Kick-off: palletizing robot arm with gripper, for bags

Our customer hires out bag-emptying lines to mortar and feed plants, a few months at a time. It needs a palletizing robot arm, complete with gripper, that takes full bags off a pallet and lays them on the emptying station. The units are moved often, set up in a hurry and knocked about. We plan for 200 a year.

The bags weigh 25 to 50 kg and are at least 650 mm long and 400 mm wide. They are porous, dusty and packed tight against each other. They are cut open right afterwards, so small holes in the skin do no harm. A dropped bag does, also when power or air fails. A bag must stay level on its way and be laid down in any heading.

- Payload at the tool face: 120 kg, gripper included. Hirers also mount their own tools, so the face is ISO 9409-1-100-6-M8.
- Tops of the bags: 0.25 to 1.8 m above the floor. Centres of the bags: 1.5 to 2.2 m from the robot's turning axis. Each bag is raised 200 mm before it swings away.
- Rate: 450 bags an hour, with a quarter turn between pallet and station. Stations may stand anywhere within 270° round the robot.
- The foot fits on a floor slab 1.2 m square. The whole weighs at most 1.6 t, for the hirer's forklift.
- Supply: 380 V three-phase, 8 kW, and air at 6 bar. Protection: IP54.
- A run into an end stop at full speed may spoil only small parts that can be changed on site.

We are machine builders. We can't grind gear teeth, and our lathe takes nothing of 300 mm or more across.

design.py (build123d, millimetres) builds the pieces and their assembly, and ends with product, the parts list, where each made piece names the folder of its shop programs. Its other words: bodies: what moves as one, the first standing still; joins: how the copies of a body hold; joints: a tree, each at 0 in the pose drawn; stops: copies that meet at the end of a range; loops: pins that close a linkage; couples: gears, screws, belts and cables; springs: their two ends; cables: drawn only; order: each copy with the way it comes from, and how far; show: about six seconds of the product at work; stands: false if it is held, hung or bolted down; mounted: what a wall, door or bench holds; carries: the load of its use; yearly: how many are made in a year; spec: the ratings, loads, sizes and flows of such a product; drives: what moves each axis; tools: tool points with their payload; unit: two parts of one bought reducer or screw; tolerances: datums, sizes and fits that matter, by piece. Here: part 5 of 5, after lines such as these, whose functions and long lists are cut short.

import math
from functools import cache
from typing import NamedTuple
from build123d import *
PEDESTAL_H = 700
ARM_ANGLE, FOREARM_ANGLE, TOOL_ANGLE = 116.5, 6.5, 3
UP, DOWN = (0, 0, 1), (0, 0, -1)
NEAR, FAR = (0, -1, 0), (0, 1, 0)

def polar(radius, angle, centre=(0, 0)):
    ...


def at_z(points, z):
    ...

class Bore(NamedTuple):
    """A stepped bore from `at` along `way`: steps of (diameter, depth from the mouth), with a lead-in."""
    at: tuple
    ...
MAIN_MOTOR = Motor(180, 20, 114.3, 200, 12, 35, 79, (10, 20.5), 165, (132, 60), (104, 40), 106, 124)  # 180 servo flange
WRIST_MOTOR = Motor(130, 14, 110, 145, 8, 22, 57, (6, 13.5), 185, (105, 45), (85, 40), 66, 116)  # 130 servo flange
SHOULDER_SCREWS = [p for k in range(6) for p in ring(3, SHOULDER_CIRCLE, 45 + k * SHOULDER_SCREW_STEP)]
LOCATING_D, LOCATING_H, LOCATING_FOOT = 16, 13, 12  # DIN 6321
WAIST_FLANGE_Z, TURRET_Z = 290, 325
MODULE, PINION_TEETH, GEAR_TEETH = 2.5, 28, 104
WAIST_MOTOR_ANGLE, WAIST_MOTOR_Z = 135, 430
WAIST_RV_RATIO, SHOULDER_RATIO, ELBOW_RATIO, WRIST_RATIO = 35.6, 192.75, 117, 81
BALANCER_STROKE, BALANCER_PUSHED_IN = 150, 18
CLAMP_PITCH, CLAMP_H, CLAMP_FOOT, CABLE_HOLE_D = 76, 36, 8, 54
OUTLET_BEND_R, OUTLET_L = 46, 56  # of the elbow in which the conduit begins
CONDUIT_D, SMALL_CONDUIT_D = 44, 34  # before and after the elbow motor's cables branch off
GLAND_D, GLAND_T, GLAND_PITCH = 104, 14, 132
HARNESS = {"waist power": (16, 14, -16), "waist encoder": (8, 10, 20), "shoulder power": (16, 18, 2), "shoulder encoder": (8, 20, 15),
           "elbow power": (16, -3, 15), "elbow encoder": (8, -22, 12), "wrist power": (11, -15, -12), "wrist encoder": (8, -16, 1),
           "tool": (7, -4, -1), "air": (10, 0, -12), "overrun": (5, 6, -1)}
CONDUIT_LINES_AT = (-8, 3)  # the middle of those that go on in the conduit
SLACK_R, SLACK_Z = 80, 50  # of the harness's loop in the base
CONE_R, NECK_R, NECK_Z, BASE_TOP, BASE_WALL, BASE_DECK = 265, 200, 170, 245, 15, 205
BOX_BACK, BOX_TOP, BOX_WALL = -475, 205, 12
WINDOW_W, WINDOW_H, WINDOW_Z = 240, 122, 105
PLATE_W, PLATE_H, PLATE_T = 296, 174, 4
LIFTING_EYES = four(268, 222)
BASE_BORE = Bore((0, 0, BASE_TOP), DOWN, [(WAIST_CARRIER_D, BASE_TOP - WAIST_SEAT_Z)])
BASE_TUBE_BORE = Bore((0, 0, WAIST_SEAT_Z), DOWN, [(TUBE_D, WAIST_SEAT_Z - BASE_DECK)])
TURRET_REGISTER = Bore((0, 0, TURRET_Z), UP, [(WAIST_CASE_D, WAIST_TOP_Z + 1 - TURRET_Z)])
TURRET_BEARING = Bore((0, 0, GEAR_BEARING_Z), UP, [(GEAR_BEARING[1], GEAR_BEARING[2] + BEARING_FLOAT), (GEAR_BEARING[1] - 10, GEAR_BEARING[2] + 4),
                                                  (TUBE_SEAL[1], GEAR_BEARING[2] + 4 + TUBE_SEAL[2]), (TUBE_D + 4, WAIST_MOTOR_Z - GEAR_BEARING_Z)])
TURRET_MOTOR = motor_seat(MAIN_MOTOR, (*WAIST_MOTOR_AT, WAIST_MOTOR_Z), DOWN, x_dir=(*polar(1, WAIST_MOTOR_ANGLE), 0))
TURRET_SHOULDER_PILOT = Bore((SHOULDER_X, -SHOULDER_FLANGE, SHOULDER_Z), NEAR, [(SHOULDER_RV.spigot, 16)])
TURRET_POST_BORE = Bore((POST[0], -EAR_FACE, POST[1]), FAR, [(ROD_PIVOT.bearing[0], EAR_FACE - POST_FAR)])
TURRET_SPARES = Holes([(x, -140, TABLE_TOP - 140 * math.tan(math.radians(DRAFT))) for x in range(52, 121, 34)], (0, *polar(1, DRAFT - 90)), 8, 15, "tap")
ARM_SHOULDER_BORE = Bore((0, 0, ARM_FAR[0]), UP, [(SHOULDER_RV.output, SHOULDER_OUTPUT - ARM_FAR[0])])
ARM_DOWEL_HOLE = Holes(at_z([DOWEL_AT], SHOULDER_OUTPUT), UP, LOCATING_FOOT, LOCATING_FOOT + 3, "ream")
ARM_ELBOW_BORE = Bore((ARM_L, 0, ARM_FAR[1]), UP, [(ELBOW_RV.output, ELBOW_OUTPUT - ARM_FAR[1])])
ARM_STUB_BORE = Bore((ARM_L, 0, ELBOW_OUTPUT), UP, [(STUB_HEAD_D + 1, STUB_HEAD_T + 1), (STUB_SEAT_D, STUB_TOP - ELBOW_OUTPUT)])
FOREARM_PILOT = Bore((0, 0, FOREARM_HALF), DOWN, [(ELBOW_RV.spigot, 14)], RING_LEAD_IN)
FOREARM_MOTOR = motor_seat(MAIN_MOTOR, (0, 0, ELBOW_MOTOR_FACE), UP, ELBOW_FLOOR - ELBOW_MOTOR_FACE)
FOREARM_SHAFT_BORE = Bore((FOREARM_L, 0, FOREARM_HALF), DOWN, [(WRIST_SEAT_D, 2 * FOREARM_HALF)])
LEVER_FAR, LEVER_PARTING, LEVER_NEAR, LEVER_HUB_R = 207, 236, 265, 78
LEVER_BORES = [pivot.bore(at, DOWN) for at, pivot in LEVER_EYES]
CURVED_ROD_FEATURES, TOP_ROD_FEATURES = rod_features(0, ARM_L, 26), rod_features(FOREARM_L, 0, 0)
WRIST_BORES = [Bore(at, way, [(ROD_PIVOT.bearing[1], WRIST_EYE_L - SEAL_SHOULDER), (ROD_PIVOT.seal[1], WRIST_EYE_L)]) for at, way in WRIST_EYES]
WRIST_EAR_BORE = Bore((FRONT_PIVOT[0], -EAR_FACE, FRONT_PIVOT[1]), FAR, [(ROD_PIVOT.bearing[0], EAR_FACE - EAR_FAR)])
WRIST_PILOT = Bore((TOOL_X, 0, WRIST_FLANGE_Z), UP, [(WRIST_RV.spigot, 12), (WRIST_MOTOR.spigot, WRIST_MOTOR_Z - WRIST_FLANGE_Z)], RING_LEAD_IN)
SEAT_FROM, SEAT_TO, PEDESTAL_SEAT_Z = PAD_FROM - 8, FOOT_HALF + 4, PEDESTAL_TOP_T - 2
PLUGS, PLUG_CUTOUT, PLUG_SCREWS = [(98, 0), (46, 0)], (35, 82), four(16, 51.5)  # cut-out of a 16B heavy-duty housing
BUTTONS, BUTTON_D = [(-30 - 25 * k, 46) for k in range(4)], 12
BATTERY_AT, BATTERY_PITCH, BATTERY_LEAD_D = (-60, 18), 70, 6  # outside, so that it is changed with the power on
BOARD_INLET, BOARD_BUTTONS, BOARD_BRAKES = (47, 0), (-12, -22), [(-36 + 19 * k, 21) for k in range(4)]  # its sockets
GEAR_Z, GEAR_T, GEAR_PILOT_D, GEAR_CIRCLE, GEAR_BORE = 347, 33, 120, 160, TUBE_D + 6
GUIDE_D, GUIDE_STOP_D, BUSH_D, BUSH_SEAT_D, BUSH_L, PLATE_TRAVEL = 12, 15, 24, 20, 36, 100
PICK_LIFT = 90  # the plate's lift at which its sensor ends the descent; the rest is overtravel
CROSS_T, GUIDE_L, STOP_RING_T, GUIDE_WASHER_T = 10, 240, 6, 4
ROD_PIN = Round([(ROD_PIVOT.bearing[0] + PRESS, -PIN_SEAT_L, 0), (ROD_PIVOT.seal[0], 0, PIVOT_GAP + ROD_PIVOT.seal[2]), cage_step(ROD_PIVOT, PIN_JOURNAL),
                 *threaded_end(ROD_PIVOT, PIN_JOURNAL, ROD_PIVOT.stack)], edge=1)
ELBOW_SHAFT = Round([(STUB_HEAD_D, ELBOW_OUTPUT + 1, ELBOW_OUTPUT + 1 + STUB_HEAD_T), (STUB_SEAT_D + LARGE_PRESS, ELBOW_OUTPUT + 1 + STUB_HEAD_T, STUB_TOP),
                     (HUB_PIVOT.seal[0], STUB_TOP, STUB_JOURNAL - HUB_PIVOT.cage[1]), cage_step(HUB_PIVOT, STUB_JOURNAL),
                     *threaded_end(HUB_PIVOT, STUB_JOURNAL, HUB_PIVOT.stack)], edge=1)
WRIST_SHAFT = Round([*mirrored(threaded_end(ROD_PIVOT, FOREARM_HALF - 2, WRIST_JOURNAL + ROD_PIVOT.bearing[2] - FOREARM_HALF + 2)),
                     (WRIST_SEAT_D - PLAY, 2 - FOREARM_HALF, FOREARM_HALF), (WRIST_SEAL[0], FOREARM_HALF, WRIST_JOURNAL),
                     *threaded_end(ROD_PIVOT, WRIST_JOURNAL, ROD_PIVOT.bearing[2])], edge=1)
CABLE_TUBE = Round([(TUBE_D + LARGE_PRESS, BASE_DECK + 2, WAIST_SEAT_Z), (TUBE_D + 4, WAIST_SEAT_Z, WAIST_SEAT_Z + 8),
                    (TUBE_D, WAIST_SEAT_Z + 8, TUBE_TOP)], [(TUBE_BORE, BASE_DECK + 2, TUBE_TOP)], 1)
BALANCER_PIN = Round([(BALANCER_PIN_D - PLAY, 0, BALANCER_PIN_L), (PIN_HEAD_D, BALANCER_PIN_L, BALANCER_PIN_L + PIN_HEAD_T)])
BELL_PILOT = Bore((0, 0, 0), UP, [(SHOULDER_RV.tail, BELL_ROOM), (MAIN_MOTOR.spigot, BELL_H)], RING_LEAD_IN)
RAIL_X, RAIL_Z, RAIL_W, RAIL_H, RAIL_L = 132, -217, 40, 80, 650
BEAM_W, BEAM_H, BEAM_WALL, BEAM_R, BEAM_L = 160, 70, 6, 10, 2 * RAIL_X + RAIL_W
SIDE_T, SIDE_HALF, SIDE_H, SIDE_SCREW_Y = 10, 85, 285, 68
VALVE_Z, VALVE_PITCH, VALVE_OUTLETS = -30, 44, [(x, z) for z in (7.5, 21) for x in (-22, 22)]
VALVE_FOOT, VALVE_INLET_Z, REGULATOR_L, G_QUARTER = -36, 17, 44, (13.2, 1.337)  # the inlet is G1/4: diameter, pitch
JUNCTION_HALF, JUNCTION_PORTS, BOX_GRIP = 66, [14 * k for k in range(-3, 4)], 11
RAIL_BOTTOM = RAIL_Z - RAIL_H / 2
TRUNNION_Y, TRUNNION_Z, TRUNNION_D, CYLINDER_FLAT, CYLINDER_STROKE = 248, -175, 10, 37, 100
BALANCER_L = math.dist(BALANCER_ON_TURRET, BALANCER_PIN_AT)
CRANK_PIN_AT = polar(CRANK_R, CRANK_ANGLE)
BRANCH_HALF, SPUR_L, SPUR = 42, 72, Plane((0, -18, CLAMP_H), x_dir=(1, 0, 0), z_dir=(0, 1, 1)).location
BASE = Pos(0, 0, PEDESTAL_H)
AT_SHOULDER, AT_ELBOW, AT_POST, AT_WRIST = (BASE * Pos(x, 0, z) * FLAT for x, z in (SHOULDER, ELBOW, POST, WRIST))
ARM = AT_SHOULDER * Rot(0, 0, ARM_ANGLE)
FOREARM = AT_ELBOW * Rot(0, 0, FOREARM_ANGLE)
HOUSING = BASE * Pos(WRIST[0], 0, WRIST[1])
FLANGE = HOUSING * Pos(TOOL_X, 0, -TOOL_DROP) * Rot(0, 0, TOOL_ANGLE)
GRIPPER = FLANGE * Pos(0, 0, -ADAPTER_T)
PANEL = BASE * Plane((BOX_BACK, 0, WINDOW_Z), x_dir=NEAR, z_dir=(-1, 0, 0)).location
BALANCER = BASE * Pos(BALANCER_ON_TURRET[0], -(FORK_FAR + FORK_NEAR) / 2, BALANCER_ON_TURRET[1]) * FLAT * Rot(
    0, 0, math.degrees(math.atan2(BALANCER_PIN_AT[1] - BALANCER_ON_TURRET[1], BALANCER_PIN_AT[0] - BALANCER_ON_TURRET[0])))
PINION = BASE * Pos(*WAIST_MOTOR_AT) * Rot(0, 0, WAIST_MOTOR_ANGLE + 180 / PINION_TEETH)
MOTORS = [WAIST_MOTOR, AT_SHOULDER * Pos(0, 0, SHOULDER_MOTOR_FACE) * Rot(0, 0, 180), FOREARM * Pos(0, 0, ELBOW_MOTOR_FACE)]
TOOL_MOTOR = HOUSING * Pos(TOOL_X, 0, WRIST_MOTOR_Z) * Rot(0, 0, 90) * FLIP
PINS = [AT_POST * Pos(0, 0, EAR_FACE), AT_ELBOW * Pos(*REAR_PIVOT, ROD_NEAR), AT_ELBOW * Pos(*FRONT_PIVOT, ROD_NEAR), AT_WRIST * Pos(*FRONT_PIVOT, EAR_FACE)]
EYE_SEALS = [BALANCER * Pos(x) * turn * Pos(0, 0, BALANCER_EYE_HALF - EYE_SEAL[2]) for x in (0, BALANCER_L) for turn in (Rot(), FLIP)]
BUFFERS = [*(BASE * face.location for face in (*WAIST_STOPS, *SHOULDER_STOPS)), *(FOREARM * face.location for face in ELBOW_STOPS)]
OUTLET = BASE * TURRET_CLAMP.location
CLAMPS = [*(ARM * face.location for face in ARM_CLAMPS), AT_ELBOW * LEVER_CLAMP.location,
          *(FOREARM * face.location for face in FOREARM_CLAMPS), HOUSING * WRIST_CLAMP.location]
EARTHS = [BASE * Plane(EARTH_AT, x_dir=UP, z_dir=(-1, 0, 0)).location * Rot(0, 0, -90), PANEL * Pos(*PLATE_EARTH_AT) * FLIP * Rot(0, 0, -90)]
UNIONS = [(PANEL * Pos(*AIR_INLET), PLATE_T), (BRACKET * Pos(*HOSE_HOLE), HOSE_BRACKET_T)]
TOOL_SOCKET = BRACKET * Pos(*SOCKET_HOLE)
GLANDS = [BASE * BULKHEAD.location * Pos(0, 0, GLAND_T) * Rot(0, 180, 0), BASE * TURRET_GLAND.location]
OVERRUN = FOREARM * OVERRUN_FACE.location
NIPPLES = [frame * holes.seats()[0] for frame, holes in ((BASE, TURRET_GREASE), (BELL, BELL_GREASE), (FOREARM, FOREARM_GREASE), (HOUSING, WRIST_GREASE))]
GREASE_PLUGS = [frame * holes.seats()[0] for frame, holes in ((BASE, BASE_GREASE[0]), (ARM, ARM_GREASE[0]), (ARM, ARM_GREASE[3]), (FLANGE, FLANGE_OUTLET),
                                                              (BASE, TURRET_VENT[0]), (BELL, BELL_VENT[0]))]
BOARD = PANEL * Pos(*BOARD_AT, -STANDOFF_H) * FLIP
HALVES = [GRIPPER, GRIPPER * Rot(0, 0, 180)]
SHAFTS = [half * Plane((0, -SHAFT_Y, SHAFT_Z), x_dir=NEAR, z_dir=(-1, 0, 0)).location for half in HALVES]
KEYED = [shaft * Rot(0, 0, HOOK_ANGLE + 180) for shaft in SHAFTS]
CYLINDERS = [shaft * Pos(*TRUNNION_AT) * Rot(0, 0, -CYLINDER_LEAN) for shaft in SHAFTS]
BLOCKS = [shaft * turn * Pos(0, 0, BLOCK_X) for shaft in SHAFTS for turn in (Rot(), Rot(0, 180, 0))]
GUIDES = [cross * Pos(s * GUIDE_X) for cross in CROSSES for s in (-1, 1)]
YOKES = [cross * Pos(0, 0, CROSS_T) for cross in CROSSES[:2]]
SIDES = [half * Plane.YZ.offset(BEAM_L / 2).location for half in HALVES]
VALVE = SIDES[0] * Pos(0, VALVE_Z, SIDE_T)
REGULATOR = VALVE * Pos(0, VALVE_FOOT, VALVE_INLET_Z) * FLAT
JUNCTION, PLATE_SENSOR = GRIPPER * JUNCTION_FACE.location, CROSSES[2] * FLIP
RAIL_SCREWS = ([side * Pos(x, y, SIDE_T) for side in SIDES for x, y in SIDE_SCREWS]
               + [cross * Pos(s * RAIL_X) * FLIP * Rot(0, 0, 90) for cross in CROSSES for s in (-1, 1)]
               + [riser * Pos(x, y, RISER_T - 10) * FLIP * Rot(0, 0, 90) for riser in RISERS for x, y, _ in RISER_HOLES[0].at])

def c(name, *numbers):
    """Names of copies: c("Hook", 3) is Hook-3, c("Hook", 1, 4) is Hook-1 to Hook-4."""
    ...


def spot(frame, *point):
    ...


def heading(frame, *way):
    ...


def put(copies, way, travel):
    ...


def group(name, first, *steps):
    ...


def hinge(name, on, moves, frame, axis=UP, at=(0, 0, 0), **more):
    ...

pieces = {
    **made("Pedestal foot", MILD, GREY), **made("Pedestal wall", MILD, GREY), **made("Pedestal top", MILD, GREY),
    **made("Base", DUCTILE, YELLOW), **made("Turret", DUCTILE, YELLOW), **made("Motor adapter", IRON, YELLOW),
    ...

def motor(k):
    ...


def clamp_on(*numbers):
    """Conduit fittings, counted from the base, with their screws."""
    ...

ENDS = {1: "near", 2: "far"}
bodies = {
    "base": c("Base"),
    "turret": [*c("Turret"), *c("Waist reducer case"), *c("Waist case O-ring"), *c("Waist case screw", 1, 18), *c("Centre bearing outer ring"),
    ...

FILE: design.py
joins = [
    # MAG fillet welds
    *([f"Pedestal wall-{k}", plate, "weld"] for k in (1, 2) for plate in ("Pedestal foot-1", "Pedestal top-1")), ["Pedestal wall-1", "Pedestal wall-2", "weld"],
    *([f"Side plate-{k}", "Gripper beam-1", "weld"] for k in (1, 2)),
    *([a, b, "press"] for a, b in (("Cable tube-1", "Base-1"), ("Elbow shaft-1", "Lower arm-1"), ("Tube seal-1", "Turret-1"), ("Hub seal-1", "Elbow lever-1"),
                                   ("Round locating pin-1", "Pedestal top-1"), ("Flattened locating pin-1", "Pedestal top-1"),
                                   ("Centre bearing inner ring-1", "Centre gear-1"), ("Flange dowel-1", "Tool adapter-1"), ("Shoulder dowel-1", "Lower arm-1"))),
    *([f"Balancer seal-{k}", "Balancer cylinder-1" if k <= 2 else "Balancer rod-1", "press"] for k in range(1, 5)),
    *([f"Rod pin-{k}", host, "press"] for k, host in enumerate(("Turret-1", "Curved rod-1", "Top rod-1", "Wrist housing-1"), 1)),
    *([f"Pivot seal-{k}", host, "press"] for k, host in enumerate(("Curved rod-1", "Elbow lever-1", "Elbow lever-1", "Top rod-1"), 1)),
    *([copy, "Wrist housing-1", "press"] for copy in c("Wrist seal", 1, 2)),
    *([f"Guide bush-{k}", f"Cross plate-{(k + 1) // 2}", "press"] for k in range(1, 7)),
    ["Panel gasket-1", "Base-1", "glue"], ["Tube liner-1", "Cable tube-1", "rests"],
    ["Centre bearing outer ring-1", "Turret-1", "glue"],  # retaining compound, which sets after the case screws are tight and the ring has found its place
    *([copy, "Connector plate-1", "press"] for copy in c("Board standoff", 1, 4)),
]

# Only the rotors and the centre gear turn all round. The other hinges without a range swing as far as their loop takes them, the hooks 68 degrees
joints = [
    hinge("waist", "base", "turret", BASE, at=(0, 0, WAIST_FLANGE_Z), range=[-165, 165]),
    hinge("centre gear", "turret", "centre gear", BASE, at=(0, 0, GEAR_Z)),
    hinge("waist rotor", "turret", "waist rotor", PINION, at=(0, 0, WAIST_MOTOR_Z + 60)),
    # From 40 degrees back to 85 forward of upright. Shoulder and elbow share one envelope, which the controller keeps: the forearm between
    # 20 degrees above and 95 below level. Each range stands here alone, with a setting of the other joint at which it runs clear
    hinge("shoulder", "turret", "lower arm", AT_SHOULDER, DOWN, range=[ARM_ANGLE - 130, ARM_ANGLE - 5], after={"elbow": 11}),
    hinge("shoulder rotor", "turret", "shoulder rotor", MOTORS[1], DOWN, at=(0, 0, -60)),
    hinge("balancer swing", "turret", "balancer cylinder", BALANCER),
    {"name": "balancer stroke", "type": "slide", "on": "balancer cylinder", "moves": "balancer rod", "at": spot(BALANCER, 420, 0, 0),
     "axis": heading(BALANCER, 1, 0, 0), "range": [BALANCER_PUSHED_IN - BALANCER_STROKE, BALANCER_PUSHED_IN]},
    # 28 to 152 degrees between the arms
    hinge("elbow", "lower arm", "forearm", AT_ELBOW, at=(0, 0, 40), range=[-42, 82], after={"shoulder": 58}),
    hinge("elbow rotor", "forearm", "elbow rotor", MOTORS[2], at=(0, 0, -60)),
    hinge("lever pivot", "lower arm", "elbow lever", AT_ELBOW, at=(0, 0, LEVER_PARTING)),
    hinge("post pivot", "turret", "curved rod", PINS[0], at=(0, 0, 40)),
    hinge("top rod pivot", "elbow lever", "top rod", PINS[2], at=(0, 0, 40)),
    hinge("wrist pivot", "forearm", "wrist", AT_WRIST),
    # The bare axis has no stop and turns 360 degrees each way. The gripper's coiled hose and lead hang beside the wrist and would wind round it,
    # so the controller keeps it to 180 each way, and that range stands here
    hinge("tool", "wrist", "gripper", FLANGE, at=(0, 0, 40), range=[-180 - TOOL_ANGLE, 180 - TOOL_ANGLE]),
    hinge("wrist rotor", "wrist", "wrist rotor", TOOL_MOTOR, DOWN, at=(0, 0, -60)),
    {"name": "plate", "type": "slide", "on": "gripper", "moves": "pressure plate", "at": spot(GRIPPER, 0, 0, RAIL_BOTTOM - 20), "axis": list(UP),
     "range": [0, PLATE_TRAVEL]},
]
for k, end in ENDS.items():
    joints += [hinge(f"{end} hooks", "gripper", f"{end} hooks", SHAFTS[k - 1], DOWN), hinge(f"{end} trunnion", "gripper", f"{end} barrel", CYLINDERS[k - 1]),
               {"name": f"{end} cylinder", "type": "slide", "on": f"{end} barrel", "moves": f"{end} piston", "at": spot(CYLINDERS[k - 1], 0, 20, 0),
                "axis": heading(CYLINDERS[k - 1], 0, -1, 0), "range": [0, CYLINDER_STROKE]}]

loops = [
    {"between": ["curved rod", "elbow lever"], "at": spot(PINS[1], 0, 0, 40), "axis": list(NEAR)},
    {"between": ["top rod", "wrist"], "at": spot(PINS[3], 0, 0, 40), "axis": list(NEAR)},
    {"between": ["balancer rod", "lower arm"], "at": spot(BALANCER, BALANCER_L, 0, 0), "axis": list(NEAR)},
    *({"between": [f"{end} piston", f"{end} hooks"], "at": spot(SHAFTS[k - 1], *CRANK_PIN_AT, 0), "axis": heading(SHAFTS[k - 1], *UP)}
      for k, end in ENDS.items()),
]

RIGHT, LEFT = (1, 0, 0), (-1, 0, 0)
ON_GUIDE = ("Stop ring", "Guide washer", "Guide nut")


def along(frame, way=UP):
    return heading(frame, *way)


def fit_screwed(name, screw, k, frame):
    return [put(c(name, k), along(frame), 30), put(c(screw, 2 * k - 1, 2 * k), along(frame), 30)]


def fit_grease_plugs(*numbers):
    return [put(c("Grease plug", k), along(GREASE_PLUGS[k - 1]), 20) for k in numbers]


def geared_motor(name, parts, k, way):
    """The reducer's input gear is bolted to the motor's shaft on the bench."""
    return group(f"{name.lower()} motor", parts, put(c(f"{name} reducer input gear"), way, 80), put(c("Input gear screw with thread lock", k), way, 80))


def fit_motor(name, k, way):
    return [put(c("Main motor O-ring", k), way, 10), put([f"@{name} motor"], way, 150), put(c("Main motor screw", 4 * k - 3, 4 * k), way, 45),
            put(c("Grease nipple", k), way, 15)]


def reducer(name, way, *more):
    """A reducer with one O-ring on its case, and one stuck in its output face with grease."""
    parts = [f"{name} reducer {part}-1" for part in ("case", "carrier", "input")[:2 + (name == "Waist")]]
    return group(f"{name.lower()} reducer", parts, put(c(f"{name} case O-ring"), way, 110), put(c(f"{name} carrier O-ring"), [-v for v in way], 10), *more)


def bearing(k):
    return c("Pivot bearing cone", k) + c("Pivot bearing cup", k)


def fit_rod_pin(k):
    return [put(c("Rod pin", k), NEAR, 50), put(c("Keeper washer", k), FAR, 15), put(c("Keeper screw with thread lock", k), FAR, 40)]


def close_pivot(k, way=NEAR):
    inner = [put(bearing(k + 6), way, 80), put(c("Pivot spacer", k), way, 60)] if k <= 4 else []
    return [*inner, put(bearing(k), way, 50), *(put(c(name, k), way, 25) for name in ("Pivot ring", "Pivot locknut", "Pivot shim", "Pivot cap")),
            put(c("Pivot cap screw", 6 * k - 5, 6 * k), way, 20)]


def fit_balancer_pin(k, way):
    return [put(c("Balancer pin", k), way, 170), put(c("Pin grease nipple", k), way, 15), put(c("Pin cover", k), way, 15),
            put(c("Cover screw", 3 * k - 2, 3 * k), way, 20)]


def hook_shaft_group(k):
    shaft, keyed = SHAFTS[k - 1], KEYED[k - 1]
    ends, first = (along(shaft, DOWN), along(shaft)), 4 * k - 4
    steps = [put(c("Shaft key", k), along(keyed, RIGHT), 15), put(c("Hook crank", k), ends[0], 210)]
    steps += [put(c("Hook seat", first + n), ends[n > 2], 170) for n in (2, 1, 3, 4)]
    steps += [put(c("Key set screw with thread lock", 5 * k - 4, 5 * k), along(keyed, RIGHT), 15), put(c("Hook", first + 1, first + 4), along(keyed, LEFT), 35),
              put(c("Hook set screw with thread lock", first + 1, first + 4), along(keyed, FAR), 15)]
    steps += [put(c("Shaft collar", n), along(BLOCKS[n - 1]), 70) for n in (2 * k - 1, 2 * k)]
    steps += [put(c("Pillow block housing", n) + c("Pillow block ring", n), along(BLOCKS[n - 1]), 60) for n in (2 * k - 1, 2 * k)]
    return group(f"{ENDS[k]} hook shaft", c("Hook shaft", k), *steps,
                 *(put(c(name, 2 * k - 1, 2 * k), DOWN, 12) for name in ("Ring set screw", "Collar set screw with thread lock")))


def fit_cylinder(k):
    cylinder = CYLINDERS[k - 1]
    return [*fit_screwed("Cylinder yoke", "Yoke screw with thread lock", k, YOKES[k - 1]),
            put(c("Air cylinder barrel", k) + c("Air cylinder rod", k), along(cylinder, FAR), 160),
            put(c("Trunnion screw", 2 * k - 1), along(cylinder), 20), put(c("Trunnion screw", 2 * k), along(cylinder, DOWN), 20),
            {"put": c("Clevis pin", k), "path": [along(SHAFTS[k - 1], move) for move in ((0, 0, 52), (-135, 0, 0), (0, -220, 0))]},
            put(c("Clevis clip", k), along(SHAFTS[k - 1], RIGHT), 20)]


def rail_group(k):
    """The slot nuts slide in from the end, the furthest first."""
    held = [n for n, place in enumerate(RAIL_SCREWS, 1) if (HALVES[k - 1].inverse() * place).position.X > 0]
    held.sort(key=lambda n: (GRIPPER.inverse() * RAIL_SCREWS[n - 1]).position.Y)
    return group(f"rail {k}", c("Rail", k), *(put(c("Slot nut", n), along(GRIPPER, FAR), RAIL_L) for n in held))


order = [
    {"put": c("Pedestal foot")}, put(c("Pedestal wall", 1), UP, 30), put(c("Pedestal wall", 2), UP, 680), put(c("Pedestal top"), UP, 30),
    put(c("Round locating pin") + c("Flattened locating pin"), UP, 20),

    group("connector panel", c("Connector plate"), put(c("Board standoff", 1, 4), LEFT, 20), put(c("Brake release button", 1, 4), LEFT, 25),
          put(c("Air union", 1), LEFT, 25), put(c("Button nut", 1, 4) + c("Union nut", 1), RIGHT, 20), put(c("Cabinet plug", 1, 2), LEFT, 25),
          put(c("Plug screw", 1, 8), LEFT, 12), put(c("Encoder battery"), LEFT, 15), put(c("Battery screw", 1, 2), LEFT, 12),
          put(c("Earth terminal", 2), RIGHT, 10), put(c("Earth screw", 2), RIGHT, 12),
          put(c("Brake release board"), RIGHT, 15), put(c("Board screw", 1, 4), RIGHT, 12)),
    # Turret, waist reducer and base are joined lying on their side, so that the screws from below can be reached.
    reducer("Waist", UP, put(c("Centre gear"), UP, 20), put(c("Centre gear screw", 1, 6), UP, 45),
            put(c("Centre bearing inner ring") + c("Centre bearing outer ring"), UP, 20)),
    group("turret", c("Turret"), put(c("Tube seal"), DOWN, 100), *fit_rod_pin(1), put(["@waist reducer"], DOWN, 90),
          put(c("Waist case screw", 1, 18), DOWN, 110), put(c("Stop bar"), DOWN, 100), put(c("Stop bar screw", 1, 4), DOWN, 110), *fit_grease_plugs(5),
          put(c("Blanking screw with thread lock", 1, 3), along(TURRET_SPARES.seats()[0]), 20),
          *fit_screwed("Buffer", "Buffer screw", 3, BUFFERS[2]), *fit_screwed("Buffer", "Buffer screw", 4, BUFFERS[3])),
    group("base", c("Base"), put(c("Cable tube"), UP, 45), put(c("Tube liner"), UP, 240), put(c("Lifting eye", 1, 4), UP, 30),
          *fit_screwed("Buffer", "Buffer screw", 1, BUFFERS[0]), *fit_screwed("Buffer", "Buffer screw", 2, BUFFERS[1]),
          *fit_grease_plugs(1), put(["@turret"], UP, 200), put(c("Waist carrier screw", 1, 12), DOWN, 280),
          # The harness is drawn in, laid in its loop, and gripped at both ends of the length in which it twists.
          *fit_screwed("Harness gland", "Gland screw with thread sealant", 2, GLANDS[1]),
          put(c("Harness gland", 1), LEFT, 260), put(c("Gland screw with thread sealant", 1, 2), LEFT, 270),
          put(c("Earth terminal", 1), LEFT, 90), put(c("Earth screw", 1), LEFT, 90), put(c("Panel gasket"), LEFT, 10),
          put(["@connector panel"], LEFT, 50), put(c("Panel screw", 1, 6), LEFT, 15)),
    put(["@base"], UP, 30), put(c("Foot washer", 1, 8), UP, 10), put(c("Foot screw", 1, 8), UP, 65),
    group("waist motor", motor(1) + c("Main motor rotor", 1), put(c("Waist pinion"), DOWN, 80), put(c("Pinion washer"), DOWN, 10),
          put(c("Pinion screw with thread lock"), DOWN, 25)),
    *fit_motor("waist", 1, UP),

    reducer("Shoulder", FAR, put(c("Shoulder rim O-ring"), NEAR, 10)), put(["@shoulder reducer"], FAR, 120), put(c("Shoulder case screw", 1, 12), FAR, 60),
    group("lower arm", c("Lower arm"), put(c("Elbow shaft"), FAR, 210), put(c("Shoulder dowel"), FAR, 40), *fit_grease_plugs(2, 3)),
    put(["@lower arm"], NEAR, 60), put(c("Shoulder output screw", 1, len(SHOULDER_SCREWS)), FAR, 165),
    put(c("Motor adapter"), FAR, 50), put(c("Adapter screw", 1, 12), FAR, 60), *fit_grease_plugs(6),
    geared_motor("Shoulder", motor(2) + c("Main motor rotor", 2), 1, NEAR), *fit_motor("shoulder", 2, FAR),
    # The balancer goes in empty, and is filled once its pins are covered.
    group("balancer", c("Balancer cylinder") + c("Balancer rod"), *(put(c("Balancer seal", k), along(place), 15) for k, place in enumerate(EYE_SEALS, 1))),
    put(["@balancer"], along(BALANCER, LEFT), 800), *fit_balancer_pin(1, NEAR), *fit_balancer_pin(2, FAR),

    reducer("Elbow", FAR), geared_motor("Elbow", motor(3) + c("Main motor rotor", 3), 2, NEAR),
    group("forearm", c("Forearm"), put(["@elbow reducer"], NEAR, 120), put(c("Elbow case screw", 1, 24), NEAR, 45),
          *fit_screwed("Buffer", "Buffer screw", 5, BUFFERS[4]), *fit_screwed("Buffer", "Buffer screw", 6, BUFFERS[5]), *fit_motor("elbow", 3, FAR),
          *fit_screwed("Overrun sensor", "Overrun sensor screw", 1, OVERRUN)),
    put(["@forearm"], FAR, 60), put(c("Elbow output screw", 1, 12), NEAR, 65),
    reducer("Wrist", UP), geared_motor("Wrist", [f"Wrist motor {part}-1" for part in ("stator", "rotor", "brake", "encoder")], 3, DOWN),
    group("wrist", c("Wrist housing"), *fit_rod_pin(4), put(c("Wrist seal", 1), NEAR, 80), put(c("Wrist seal", 2), FAR, 80),
          put(["@wrist reducer"], DOWN, 70), put(c("Wrist case screw", 1, 12), DOWN, 35), put(c("Tool flange"), DOWN, 15), put(c("Flange screw", 1, 12), DOWN, 30),
          *fit_grease_plugs(4), put(c("Wrist motor O-ring"), UP, 10), put(["@wrist motor"], UP, 420), put(c("Wrist motor screw", 1, 4), UP, 30),
          put(c("Grease nipple", 4), along(NIPPLES[3]), 15), put(c("Hose bracket"), FAR, 15), put(c("Bracket screw with thread lock", 1, 2), FAR, 20),
          put(c("Air union", 2) + c("Tool socket"), FAR, 25), put(c("Union nut", 2) + c("Socket nut"), NEAR, 14)),
    put(["@wrist"], RIGHT, 140), put(c("Wrist shaft"), NEAR, 250), put(c("Wrist sleeve"), FAR, 80), *close_pivot(5), *close_pivot(6, FAR),
    group("curved rod", c("Curved rod"), put(c("Pivot seal", 1), NEAR, 80), *fit_rod_pin(2)), put(["@curved rod"], NEAR, 90), *close_pivot(1),
    group("top rod", c("Top rod"), put(c("Pivot seal", 4), NEAR, 80), *fit_rod_pin(3)), put(["@top rod"], NEAR, 90), *close_pivot(4),
    group("elbow lever", c("Elbow lever"), put(c("Hub seal") + c("Pivot seal", 2, 3), NEAR, 90)), put(["@elbow lever"], NEAR, 90), *close_pivot(2),
    *close_pivot(3),
    put(c("Hub bearing cone", 1) + c("Hub bearing cup", 1), NEAR, 80), put(c("Hub spacer"), NEAR, 60),
    put(c("Hub bearing cone", 2) + c("Hub bearing cup", 2), NEAR, 50),
    *(put(c(name), NEAR, 25) for name in ("Hub ring", "Hub locknut", "Hub shim", "Hub cap")), put(c("Hub cap screw", 1, 6), NEAR, 20),
    *fit_screwed("Clamp bracket", "Clamp bracket screw", 1, AT_ELBOW),
    *(put(copies, along(place), 30) for k, place in enumerate(CLAMPS, 1) for copies in (clamp_on(k)[:1], clamp_on(k)[1:])),
    put(c("Conduit elbow"), NEAR, 30), put(c("Clamp screw", 13, 14), NEAR, 30),

    group("gripper beam", c("Gripper beam"), put(c("Side plate", 1), along(SIDES[0]), 20), put(c("Side plate", 2), along(SIDES[1]), 20),
          put(c("Tool adapter"), UP, 15),
          put(c("Flange dowel"), UP, 30), *fit_screwed("Air valve", "Valve screw", 1, VALVE), put(c("Pressure regulator"), DOWN, 15),
          *fit_screwed("Distribution box", "Box screw with thread lock", 1, JUNCTION)),
    put(["@gripper beam"], DOWN, 30), put(c("Tool screw", 1, 6), DOWN, 110),
    rail_group(1), rail_group(2), put(["@rail 1"], DOWN, 120), put(["@rail 2"], DOWN, 120), put(c("Rail screw", 1, 4), along(SIDES[0]), 25),
    put(c("Rail screw", 5, 8), along(SIDES[1]), 25),
    *(group(f"cross plate {k}", c("Cross plate", k), put(c("Guide bush", 2 * k - 1, 2 * k), DOWN, 20)) for k in (1, 2, 3)),
    *(put([f"@cross plate {k}"], DOWN, 30) for k in (1, 2, 3)), put(c("Bearing riser", 1, 4), DOWN, 20), put(c("Rail screw", 9, 22), DOWN, 40),
    *fit_screwed("Plate sensor", "Plate sensor screw with thread lock", 1, PLATE_SENSOR),
    hook_shaft_group(1), hook_shaft_group(2), put(["@near hook shaft"], DOWN, 90), put(["@far hook shaft"], DOWN, 90),
    put(c("Pillow block screw", 1, 8), DOWN, 40),
    *fit_cylinder(1), *fit_cylinder(2),
    group("pressure plate", c("Pressure plate"), put(c("Guide rod", 1, 6), UP, 15), put(c("Pressure plate screw with thread lock", 1, 6), DOWN, 15),
          put(c("Plate spring", 1, 6), UP, 270)),
    put(["@pressure plate"], DOWN, 100),
    *({"put": c(name, 5, 6), "path": [[0, 0, 35], along(GRIPPER, (0, RAIL_L, 0))]} for name in ON_GUIDE), *(put(c(name, 1, 4), UP, 25) for name in ON_GUIDE),
]


def pilot(bore, step=0, **more):
    """One step of a bore, held to H7: it is measured on the machine, and the last pass corrected."""
    top = bore.steps[step - 1][1] if step else bore.lead_in[1]
    d, depth = bore.steps[step]
    return {"at": [round(v, 3) for v in Vector(bore.at) + Vector(bore.way) * (top + depth) / 2], "d": d, "size": "H7", **more}


def ground(shape, *steps):
    """Steps of a turned piece, held to js6 about their sizes as drawn."""
    return [{"at": [0, 0, (z0 + z1) / 2], "d": d, "size": "js6", "ra": 0.8} for d, z0, z1 in (shape.outside[k] for k in steps)]


def drawing(*features, datum=None):
    """datum: a bore that is B, in a face that is A."""
    if not datum:
        return {"general": "ISO 2768-mK", "features": list(features)}
    mouth, (d, depth) = Plane(datum.at, x_dir=RIGHT, z_dir=datum.way).location, datum.steps[0]
    return {**drawing(*features), "datums": [spot(mouth, d / 2 + 4, 0, 0), spot(mouth, d / 2, 0, depth / 2)]}


ON_SEATS = [[x, y, PEDESTAL_SEAT_Z] for x, y in LIFTING_EYES]
PIVOT_POSITION = 0.2  # of the corners of the two parallelograms, which keep the tool level
# A rod pin is 0.02 to 0.06 tight in its eye, the elbow shaft 0.03 to 0.09. The waist motor's pilot and the centre gear's bearing set the gears' centre distance.
tolerances = {
    "Pedestal top": {**drawing(*({"at": at, "place": 0.1, "ra": 3.2} for at in ON_SEATS[1:])), "datums": ON_SEATS[:1]},
    "Base": drawing(pilot(BASE_BORE), pilot(BASE_TUBE_BORE)),
    "Turret": drawing(pilot(TURRET_REGISTER), pilot(TURRET_BEARING, position=0.08), pilot(TURRET_MOTOR[0], position=0.08),
                      *(pilot(bore, position=PIVOT_POSITION) for bore in (TURRET_SHOULDER_PILOT, TURRET_POST_BORE)), datum=TURRET_REGISTER),
    "Motor adapter": drawing(pilot(BELL_PILOT), pilot(BELL_PILOT, 1)),
    "Lower arm": drawing(pilot(ARM_SHOULDER_BORE), pilot(ARM_ELBOW_BORE, position=PIVOT_POSITION), pilot(ARM_STUB_BORE, 1, position=PIVOT_POSITION),
                         pilot(Bore(*ARM_DOWEL_HOLE.at, UP, [(LOCATING_FOOT, ARM_DOWEL_HOLE.depth)]), position=0.15)),
    "Forearm": drawing(pilot(FOREARM_PILOT), pilot(FOREARM_MOTOR[0]), pilot(FOREARM_SHAFT_BORE, position=PIVOT_POSITION), datum=FOREARM_PILOT),
    "Wrist housing": drawing(pilot(WRIST_PILOT), pilot(WRIST_PILOT, 1), *(pilot(bore, position=PIVOT_POSITION) for bore in (*WRIST_BORES, WRIST_EAR_BORE)),
                             datum=WRIST_PILOT),
    "Elbow lever": drawing(pilot(LEVER_BORES[0]), *(pilot(bore, position=0.1) for bore in LEVER_BORES[1:]), datum=LEVER_BORES[0]),
    **{name: drawing(pilot(cup_seat), pilot(pin_seat, position=PIVOT_POSITION), datum=cup_seat)
       for name, (cup_seat, pin_seat, *_) in (("Curved rod", CURVED_ROD_FEATURES), ("Top rod", TOP_ROD_FEATURES))},
    "Rod pin": drawing(*ground(ROD_PIN, 0, 3)), "Elbow shaft": drawing(*ground(ELBOW_SHAFT, 1, 4)), "Wrist shaft": drawing(*ground(WRIST_SHAFT, 2, 3, 5)),
    "Cable tube": drawing(*ground(CABLE_TUBE, 0)), "Balancer pin": drawing(*ground(BALANCER_PIN, 0)),
}


# ---------------------------------------------------------------- cables and air
def on(body, frame, *stops):
    """Points (x, y, z) or ((x, y, z), direction) of a frame, as (body, point, direction or None)."""
    return [(body, Vector(spot(frame, *s[0])), Vector(heading(frame, *s[1]))) if len(s) == 2 else (body, Vector(spot(frame, *s)), None) for s in stops]


def run(radius, start, lead, corners, trail, end):
    """Straight out of one fitting by `lead`, round the corners at one radius, and straight into the next by `trail`."""
    route = [start, (start[0], start[1] + start[2] * lead), *corners, (end[0], end[1] - end[2] * trail), end]
    stops = [start]
    for (_, p, *_), (body, corner, *_), (_, q, *_) in zip(route, route[1:], route[2:]):
        a, b = (corner - p).normalized(), (q - corner).normalized()
        half = math.radians(a.get_angle(b) / 2)
        reach, crown = radius * math.tan(half), corner + (b - a).normalized() * radius * (1 / math.cos(half) - 1)
        for point, way in ((corner - a * reach, a), *[(crown, (a + b).normalized())] * (half > 0.4), (corner + b * reach, b)):
            if min((point - stops[-1][1]).length, (point - end[1]).length) > radius / 25:
                stops.append((body, point, way))
    return [*stops, end]


def strand(route, line):
    """One line of the harness: the route, shifted across itself. The lines close up past the waist, and move to the middle past the branch."""
    side, last, shifted = Vector(along(GLANDS[0], RIGHT)), route[0][2], []
    for k, (body, p, way) in enumerate(route):
        closed = min(max(k - len(WAIST_WAY) + 1, 0) / 3, 1)
        u, v = ((place - middle * (closed > 0)) * (1 - 0.2 * closed) for place, middle in zip(HARNESS[line][1:], CONDUIT_LINES_AT))
        side, last = (side - (last + way) * (side.dot(way) / (1 + last.dot(way)))).normalized(), way
        shifted.append((body, p + side * u + way.cross(side) * (v + 7 * (k >= len(TO_ELBOW))), way))
    return shifted


def cable(d, finish, route):
    return {"d": d, "finish": finish, "through": [[body, [round(v, 2) for v in p], [round(v, 3) for v in way]] for body, p, way in route]}


def coil(body, frame, top, foot, radius, start, turns):
    """Anticlockwise from the angle `start`, with a point at each quarter turn."""
    top, drop = Vector(top), Vector(foot) - Vector(top)
    return on(body, frame, *((tuple(top + drop * k / (4 * turns) + Vector(*polar(radius, start + 90 * k))),
                              tuple((drop / (2 * math.pi * turns) + Vector(*polar(radius, start + 90 * k + 90))).normalized())) for k in range(int(4 * turns) + 1)))


def stop(body, frame, point, way):
    return on(body, frame, (point, way))[0]


def clamped(body, k, way):
    return on(body, CLAMPS[k], *(((0, s * way * 20, CLAMP_H), (0, way, 0)) for s in (-1, 1)))


def power_plug(body, frame, m):
    return stop(body, frame, (m.flange / 2 + 38, 0, 28 - m.body_l), LEFT)


def encoder_plug(body, frame, m):
    return stop(body, frame, (m.cap[0] / 2 + 22, 0, -m.body_l - m.brake[1] - m.cap[1] / 2), LEFT)


def behind_plug(k, x, y, way=UP):
    return stop("base", PANEL, (PLUGS[k][0] + x, y, -18), way)


def socket(x, y):
    return stop("base", BOARD, (x, y, 12), UP)


# Round a slack loop in the base and through the hollow waist, across the turret under the balancer, and on in the conduit outside the arms.
# The lines are robot cable for 180 degrees of twist a metre. They lie untied over the 0.98 to 1.14 m between the glands, and the waist asks 168 at most.
SLACK_LOOP = on("base", BASE, *at_z([(-SLACK_R, 2 * SLACK_R), (2 * SLACK_R, 2 * SLACK_R), (2 * SLACK_R, 0)], SLACK_Z))
WAIST_WAY = [stop("base", GLANDS[0], (0, 0, 0), UP),
             *run(SLACK_R, stop("base", GLANDS[0], (0, 0, GLAND_T + BOX_WALL), UP), 50, SLACK_LOOP, BASE_DECK - SLACK_Z, stop("base", BASE, (0, 0, BASE_DECK), UP))[:-1],
             *on("turret", GLANDS[1], ((0, 0, -10), UP), ((0, 0, GLAND_T), UP))]
ARM_GRIPS, LEVER_GRIP = [clamped("lower arm", k, -1) for k in (0, 1)], clamped("elbow lever", 2, 1)
BRANCH_GRIP = on("forearm", CLAMPS[3], ((0, -BRANCH_HALF, CLAMP_H), FAR), ((0, BRANCH_HALF - 10, CLAMP_H), FAR))
FOREARM_GRIP, WRIST_GRIP = clamped("forearm", 4, 1), clamped("wrist", 5, 1)
ELBOW_IN, ELBOW_OUT = on("turret", OUTLET, ((0, 0, CLAMP_H - OUTLET_BEND_R), UP), ((0, -OUTLET_BEND_R, CLAMP_H), NEAR))
TURRET_WAY = run(56, stop("turret", GLANDS[1], (*CONDUIT_LINES_AT, GLAND_T), UP), 92, on("turret", BASE, (8, -144, 462)), 54, ELBOW_IN)[1:]
CONDUIT_TO_ELBOW = [*run(135, ELBOW_OUT, 48, on("turret", BASE, (193, -337, 400), (288, -367, 521)) + on("lower arm", ARM, (56, -7, 321)), 58, ARM_GRIPS[0][0]),
                    *run(135, ARM_GRIPS[0][1], 30, on("lower arm", ARM, (400, -19, 248), (774, 4, 241)), 59, ARM_GRIPS[1][0]),
                    *run(135, ARM_GRIPS[1][1], 89, on("elbow lever", AT_ELBOW, (52, -33, 358), (57, 62, 404)), 123, LEVER_GRIP[0]),
                    *run(135, LEVER_GRIP[1], 86, on("forearm", FOREARM, (74, 476, -4), (73, 283, -256)), 51, BRANCH_GRIP[0])]
# The bow before the wrist hangs clear of the air cylinders as the tool turns, with the forearm at its highest.
CONDUIT_TO_WRIST = [*run(105, BRANCH_GRIP[1], 65, on("forearm", FOREARM, (483, -47, -107)), 30, FOREARM_GRIP[0]),
                    *run(105, FOREARM_GRIP[1], 33, on("forearm", FOREARM, (920, -50, -131), (1018, -73, -155)), 23, WRIST_GRIP[0]), WRIST_GRIP[1]]
TO_ELBOW, TO_WRIST = WAIST_WAY + TURRET_WAY + CONDUIT_TO_ELBOW, WAIST_WAY + TURRET_WAY + CONDUIT_TO_ELBOW + CONDUIT_TO_WRIST
HOSE_COILS = [coil("wrist", HOUSING, (318, 68, -30), (350, 76, -112), 32, 180, 4.25), coil("gripper", GRIPPER, (210, 112, 5), (214, 112, -105), 44, 45, 5.5)]
LEAD_COIL = coil("gripper", GRIPPER, (210, 112, 14), (214, 112, -112), 22, 270, 7.5)
BLACK, POWER, SIGNAL, EARTH = "black rubber", "#2a2a2c rubber", "#3a3d40 rubber", "#8fb52a plastic"
PALE, RED, BLUE = "#e4ded6 plastic", "#e2312b plastic", "#1d55c4 plastic"


def in_box(line, start):
    """From the connector plate to the gland, in a bow that lets the plate be drawn 150 off the base; the thin lines lie under the thick ones."""
    d, (_, first, _) = HARNESS[line][0], start
    if line.endswith("power"):
        lead, bow = 52, [(first.X + 52, 98, first.Z), (-326, 98, first.Z)]
    else:
        lead, bow = 3 * d + 6, [(-410, 84, first.Z - 16), (-330, 84, first.Z - 16)]
    return run(3 * d + 1, start, lead, on("base", Pos(), *bow), 36, strand(WAIST_WAY, line)[0])[:-1]


def harness(line, finish, start, route, lead, corners, trail, end, spur=None):
    """A line from the connector plate along the route, out of the branch's spur if it leaves there, and on to its plug."""
    d, stops = HARNESS[line][0], strand(route, line)
    if spur:
        stops.append(stop("forearm", CLAMPS[3] * SPUR, (*spur, SPUR_L), UP))
    return cable(d, finish, [*in_box(line, start), *stops[:-1], *run(3 * d + 1, stops[-1], lead, corners, trail, end)])


def cylinder_tube(k, port, outlet):
    """From the valve round the far edge of the side plate, and inside the rail to a cylinder's lower (4) or upper (200) port."""
    s, body, (x, y) = (-1, 1)[k], f"{ENDS[k + 1]} barrel", VALVE_OUTLETS[outlet]
    z, out = -160 + 9 * outlet, BEAM_L / 2 + SIDE_T + y
    corners = on("gripper", GRIPPER, (out, 116, z), (100, 116, z), *[(100, -120, z)] * (k == 0), (52, s * 220, z + 8))
    corners += on(body, CYLINDERS[k], (82, 24, 52 * s) if port < 100 else (66, 44, 48 * s))
    return cable(8, BLUE, run(25, stop("gripper", VALVE, (x, VALVE_FOOT - 12, y), NEAR), VALVE_Z + VALVE_FOOT - 12 - z, corners, 32,
                              stop(body, CYLINDERS[k], (49, port, 0), LEFT)))


def box_lead(k, drop, corners, trail, end):
    return cable(3, BLACK, run(10, stop("gripper", JUNCTION, (JUNCTION_PORTS[k], -30, 10), NEAR), drop, corners, trail, end))


# Supplies, all from the cabinet (380 V three-phase, 8 kW), which holds the four servo drivers, the brake contactors and the stop circuit.
# Its stop button, and the overrun sensor, have the drivers bring the arm to rest; then the brakes close, and only then is the torque taken off.
# If the power fails, the board lets each brake's coil swing to 55 V, so that it closes in its rated 0.06 s.
#   Cabinet plug 1, power: 400 V from drivers 1 to 3, 17 A rated and 42 A peak, by 16 mm cables 4 x 4 mm2 + 2 x 1 mm2 to the waist, shoulder and elbow motors;
#     from driver 4, 5 A and 14 A peak, by an 11 mm cable 4 x 1.5 mm2 + 2 x 0.75 mm2 to the wrist motor. Each cable carries its motor's earth and brake pair.
#     The plug's contacts bear 40 A lasting; the peak lasts under a second. Two 6 mm2 wires earth the base and the connector plate.
#   Cabinet plug 2, signals: 5 V 0.2 A and RS-485 from each driver to its encoder by an 8 mm cable, with the battery's 3.6 V;
#     24 V 4 A and the four brake outputs to the brake release board, which feeds each brake (0.9 A, wrist 0.5 A) from its output or from its button;
#     24 V 30 mA and two inputs of the stop circuit to the overrun sensor by a 5 mm cable;
#     24 V 0.4 A by the 7 mm tool cable of 12 cores to the socket on the wrist, and by a coiled lead to the gripper's distribution box, with two outputs
#     for the valve's coils, four inputs for the cylinders' reed switches, and an analogue input for the plate's sensor, which ends the descent.
#   Air, 6 bar: union in the base, 10 mm tube, union on the wrist, coiled hose, regulator; 3 bar: valve, 8 mm tubes to both ends of both cylinders.
#     At 3 bar one hook bears a cylinder's whole force. The valve keeps its state without power, and the non-return keeps the hooks shut if the air fails.
POWER_ENDS, SIGNAL_ENDS = [behind_plug(0, 0, 27 - 18 * k, DOWN) for k in range(4)], [behind_plug(1, 0, 34 - 10 * k, DOWN) for k in range(6)]
cables = [
    cable(CONDUIT_D, PALE, CONDUIT_TO_ELBOW), cable(SMALL_CONDUIT_D, PALE, CONDUIT_TO_WRIST),
    harness("waist power", POWER, POWER_ENDS[0], WAIST_WAY, 16, [], 62, power_plug("turret", MOTORS[0], MAIN_MOTOR)),
    harness("waist encoder", SIGNAL, SIGNAL_ENDS[5], WAIST_WAY, 30, on("turret", BASE, (-42, 6, 550)), 32, encoder_plug("turret", MOTORS[0], MAIN_MOTOR)),
    harness("shoulder power", POWER, POWER_ENDS[2], WAIST_WAY, 40, [], 58, power_plug("turret", MOTORS[1], MAIN_MOTOR)),
    harness("shoulder encoder", SIGNAL, SIGNAL_ENDS[3], WAIST_WAY, 30, on("turret", BASE, (24, 110, 490)), 46, encoder_plug("turret", MOTORS[1], MAIN_MOTOR)),
    harness("elbow power", POWER, POWER_ENDS[3], TO_ELBOW, 84, [], 56, power_plug("forearm", MOTORS[2], MAIN_MOTOR), spur=(0, -5)),
    harness("elbow encoder", SIGNAL, SIGNAL_ENDS[4], TO_ELBOW, 30, on("forearm", FOREARM, (270, 0, -270)), 80, encoder_plug("forearm", MOTORS[2], MAIN_MOTOR),
            spur=(-6, 9)),
    # through the forearm's hollow, from one core hole to another
    harness("overrun", BLACK, SIGNAL_ENDS[2], TO_ELBOW, 24, on("forearm", FOREARM, (380, 40, -150), (400, 50, -20), (930, 40, -20), (970, 30, -62)), 40,
            stop("forearm", OVERRUN, (-20, 0, 10), RIGHT), spur=(6, 9)),
    harness("wrist power", POWER, POWER_ENDS[1], TO_WRIST, 60, [], 56, power_plug("wrist", TOOL_MOTOR, WRIST_MOTOR)),
    harness("wrist encoder", SIGNAL, SIGNAL_ENDS[1], TO_WRIST, 30, [], 90, encoder_plug("wrist", TOOL_MOTOR, WRIST_MOTOR)),
    harness("tool", BLACK, SIGNAL_ENDS[0], TO_WRIST, 50, [], 40, stop("wrist", TOOL_SOCKET, (0, 0, 18), DOWN)),
    cable(7, BLACK, [*run(22, stop("wrist", TOOL_SOCKET, (0, 0, -16), DOWN), 24, on("wrist", HOUSING, (290, 80, -144)), 30, LEAD_COIL[0]), *LEAD_COIL[1:-1],
                     *run(22, LEAD_COIL[-1], 80, [], 34, stop("gripper", JUNCTION, (-JUNCTION_HALF, 0, 10), RIGHT))]),
    harness("air", RED, stop("base", UNIONS[0][0], (0, 0, -16), DOWN), TO_WRIST, 36, [], 54, stop("wrist", UNIONS[1][0], (0, 0, 18), DOWN)),
    cable(10, RED, [stop("wrist", UNIONS[1][0], (0, 0, -16), DOWN), *HOSE_COILS[0], *HOSE_COILS[1][:-1],
                    *run(30, HOSE_COILS[1][-1], 30, on("gripper", GRIPPER, (214, 50, -215)), 100, stop("gripper", REGULATOR, (0, 0, REGULATOR_L), DOWN))]),
    *(cylinder_tube(k, port, 2 * k + n) for k in (0, 1) for n, port in enumerate((4, 200))),
    # The distribution box's leads: the two coils, the four reed switches and the plate's sensor
    box_lead(0, 55, on("gripper", GRIPPER, (172, 92, -120)), 74, stop("gripper", VALVE, (46, -16, 14), FAR)),
    box_lead(1, 25, on("gripper", GRIPPER, (140, -92, -90), (176, -92, -90)), 44, stop("gripper", VALVE, (-46, -16, 14), FAR)),
    *(box_lead(2 + 2 * k + n, 35 + 8 * n, on("gripper", GRIPPER, (20 - 10 * n, (2 * k - 1) * 170, -100 - 8 * n))
               + on(f"{ENDS[k + 1]} barrel", CYLINDERS[k], (-64, 10, 8 * n)), y - 16, stop(f"{ENDS[k + 1]} barrel", CYLINDERS[k], (-37, y, 8 * n), FAR))
      for k in (0, 1) for n, y in enumerate((50, 160))),
    box_lead(6, 60, on("gripper", GRIPPER, (0, 40, -160)), 28, stop("gripper", PLATE_SENSOR, (0, -12, 20), FAR)),
    # In the connector box
    cable(7, BLACK, run(21, socket(*BOARD_INLET), 30, [], 34, behind_plug(1, 0, -32))),
    *(cable(4, BLACK, run(12, socket(*place), 16, on("base", PANEL, (40, -40 + 6 * k, -46)), 18, behind_plug(0, -11, 27 - 18 * k))) for k, place in enumerate(BOARD_BRAKES)),

    *(cable(3, BLACK, run(9, socket(BOARD_BUTTONS[0] + 6 - 4 * k, BOARD_BUTTONS[1]), 18, [], 20, stop("base", PANEL, (x, y, -17), UP))) for k, (x, y) in enumerate(BUTTONS)),
    cable(3, BLACK, run(9, stop("base", PANEL, (*BATTERY_AT, PLATE_T), DOWN), 30, [], 14, behind_plug(1, -10, 24))),
    cable(5, EARTH, run(15, stop("base", EARTHS[0], (0, 18, 2), FAR), 20, on("base", PANEL, (60, 56, -70)), 24, behind_plug(0, 11, 36))),
    cable(5, EARTH, run(15, stop("base", EARTHS[1], (0, 18, 2), FAR), 14, on("base", PANEL, (30, 44, -46)), 26, behind_plug(0, -11, 36))),
    # To the cabinet
    *(cable(d, BLACK, run(200, stop("base", PANEL, (x, -49, 100), Vector(0, -1, 1).normalized()), 110, [], 400,
                          stop("base", PANEL, (x - 30, d / 2 - WINDOW_Z - PEDESTAL_H, 620), UP))) for (x, _), d in zip(PLUGS, (24, 18))),
]
product = {
    "name": "Four-axis palletizing robot arm with pneumatic hook gripper for bags",
    "yearly": 200,
    "pieces": pieces, "bodies": bodies, "joins": joins, "joints": joints, "loops": loops, "order": order, "cables": cables,
    "couples": [
        {"follows": "centre gear", "drive": "waist", "ratio": WAIST_RV_RATIO, "between": ["Waist reducer input-1", "Waist reducer carrier-1"], "unit": True},
        {"follows": "waist rotor", "drive": "centre gear", "ratio": -GEAR_TEETH / PINION_TEETH, "between": ["Waist pinion-1", "Centre gear-1"]},
        {"follows": "shoulder rotor", "drive": "shoulder", "ratio": SHOULDER_RATIO,
         "between": ["Shoulder reducer input gear-1", "Shoulder reducer carrier-1"], "unit": True},
        {"follows": "elbow rotor", "drive": "elbow", "ratio": -ELBOW_RATIO, "between": ["Elbow reducer input gear-1", "Elbow reducer carrier-1"], "unit": True},
        {"follows": "wrist rotor", "drive": "tool", "ratio": WRIST_RATIO, "between": ["Wrist reducer input gear-1", "Wrist reducer carrier-1"], "unit": True},
    ],
    # rated: the lesser of the reducer's rating and the motor's torque through the gearing at 80 to 85%; the cylinders' pull and push at 3 bar.
    # At full reach the shoulder is asked for 7.9 kN m, of which the balancer takes 3.9 (30 kN on a lever of 129); with the arm at 28 degrees, 4.5 are left.
    "drives": [
        {"joint": "waist", "by": ["Main motor stator-1", "Main motor rotor-1"], "rated": 3100, "peak": 7800, "speed": 85, "brake": True},
        {"joint": "shoulder", "by": ["Main motor stator-2", "Main motor rotor-2"], "rated": 4900, "peak": 11900, "speed": 80, "brake": True},
        {"joint": "elbow", "by": ["Main motor stator-3", "Main motor rotor-3"], "rated": 3300, "peak": 8300, "speed": 90, "brake": True},
        {"joint": "tool", "by": ["Wrist motor stator-1", "Wrist motor rotor-1"], "rated": 410, "peak": 1020, "speed": 200, "brake": True},
        *({"joint": f"{end} cylinder", "by": [f"Air cylinder barrel-{k}", f"Air cylinder rod-{k}"], "rated": 840, "peak": 935, "speed": 200}
          for k, end in ENDS.items()),
    ],
    # The arm is of the 120 kg class. The gripper weighs 52 kg, and a bag 25 to 50.
    "tools": [{"on": "Tool flange-1", "at": spot(FLANGE, 0, 0, 0), "payload_kg": 80}],
    "carries": [{"on": c("Hook", 1, 8), "newtons": 800}],
    "tolerances": tolerances,
    "stops": [{"joint": "plate", "at": 0, "between": ["Stop ring-1", "Guide bush-1"]},
              {"joint": "plate", "at": PLATE_TRAVEL, "between": ["Guide rod-1", "Guide bush-1"]}],
    "springs": [{"copy": f"Plate spring-{k}", "from": ["pressure plate", spot(place, 0, 0, CROSS_T - GUIDE_L)],
                 "to": ["gripper", spot(place, 0, 0, -BUSH_L)]} for k, place in enumerate(GUIDES, 1)],
    "stands": False, "mounted": ["Pedestal foot-1"],  # on eight M20 floor anchors, levelled with shims
    "show": [
        {"move": {"waist": -45, "shoulder": 62, "elbow": 12, "tool": 45}, "seconds": 1.6},
        {"move": {"shoulder": 65, "plate": PICK_LIFT}, "seconds": 0.5},
        {"move": {"near cylinder": CYLINDER_STROKE, "far cylinder": CYLINDER_STROKE}, "seconds": 0.5},
        {"move": {"shoulder": 30, "elbow": 22}, "seconds": 0.9},
        {"move": {"waist": 70, "shoulder": 50, "elbow": 40, "tool": -90}, "seconds": 1.5},
        {"move": {"near cylinder": 0, "far cylinder": 0, "plate": 0}, "seconds": 0.5},
        {"move": {"waist": 0, "shoulder": 0, "elbow": 0, "tool": 0}, "seconds": 1.3},
    ],
    # IP54: motors, gearing, pivots and plugs are sealed, the connector box by its gasket and gland, and the hollow waist by its gland.
    "spec": {"grams": 1300000, "volts": 380, "watts": 8000, "ip": 54, "mates": [["Tool flange-1", "PCD 100"]],
             # The two unions; the tubes between them and on to the cylinders are among the cables
             "flows": [{"of": "air", "bar": 6, "in": spot(place, 0, 0, t + 12), "out": spot(place, 0, 0, t - 14), "bore": 8} for place, t in UNIONS]},
}
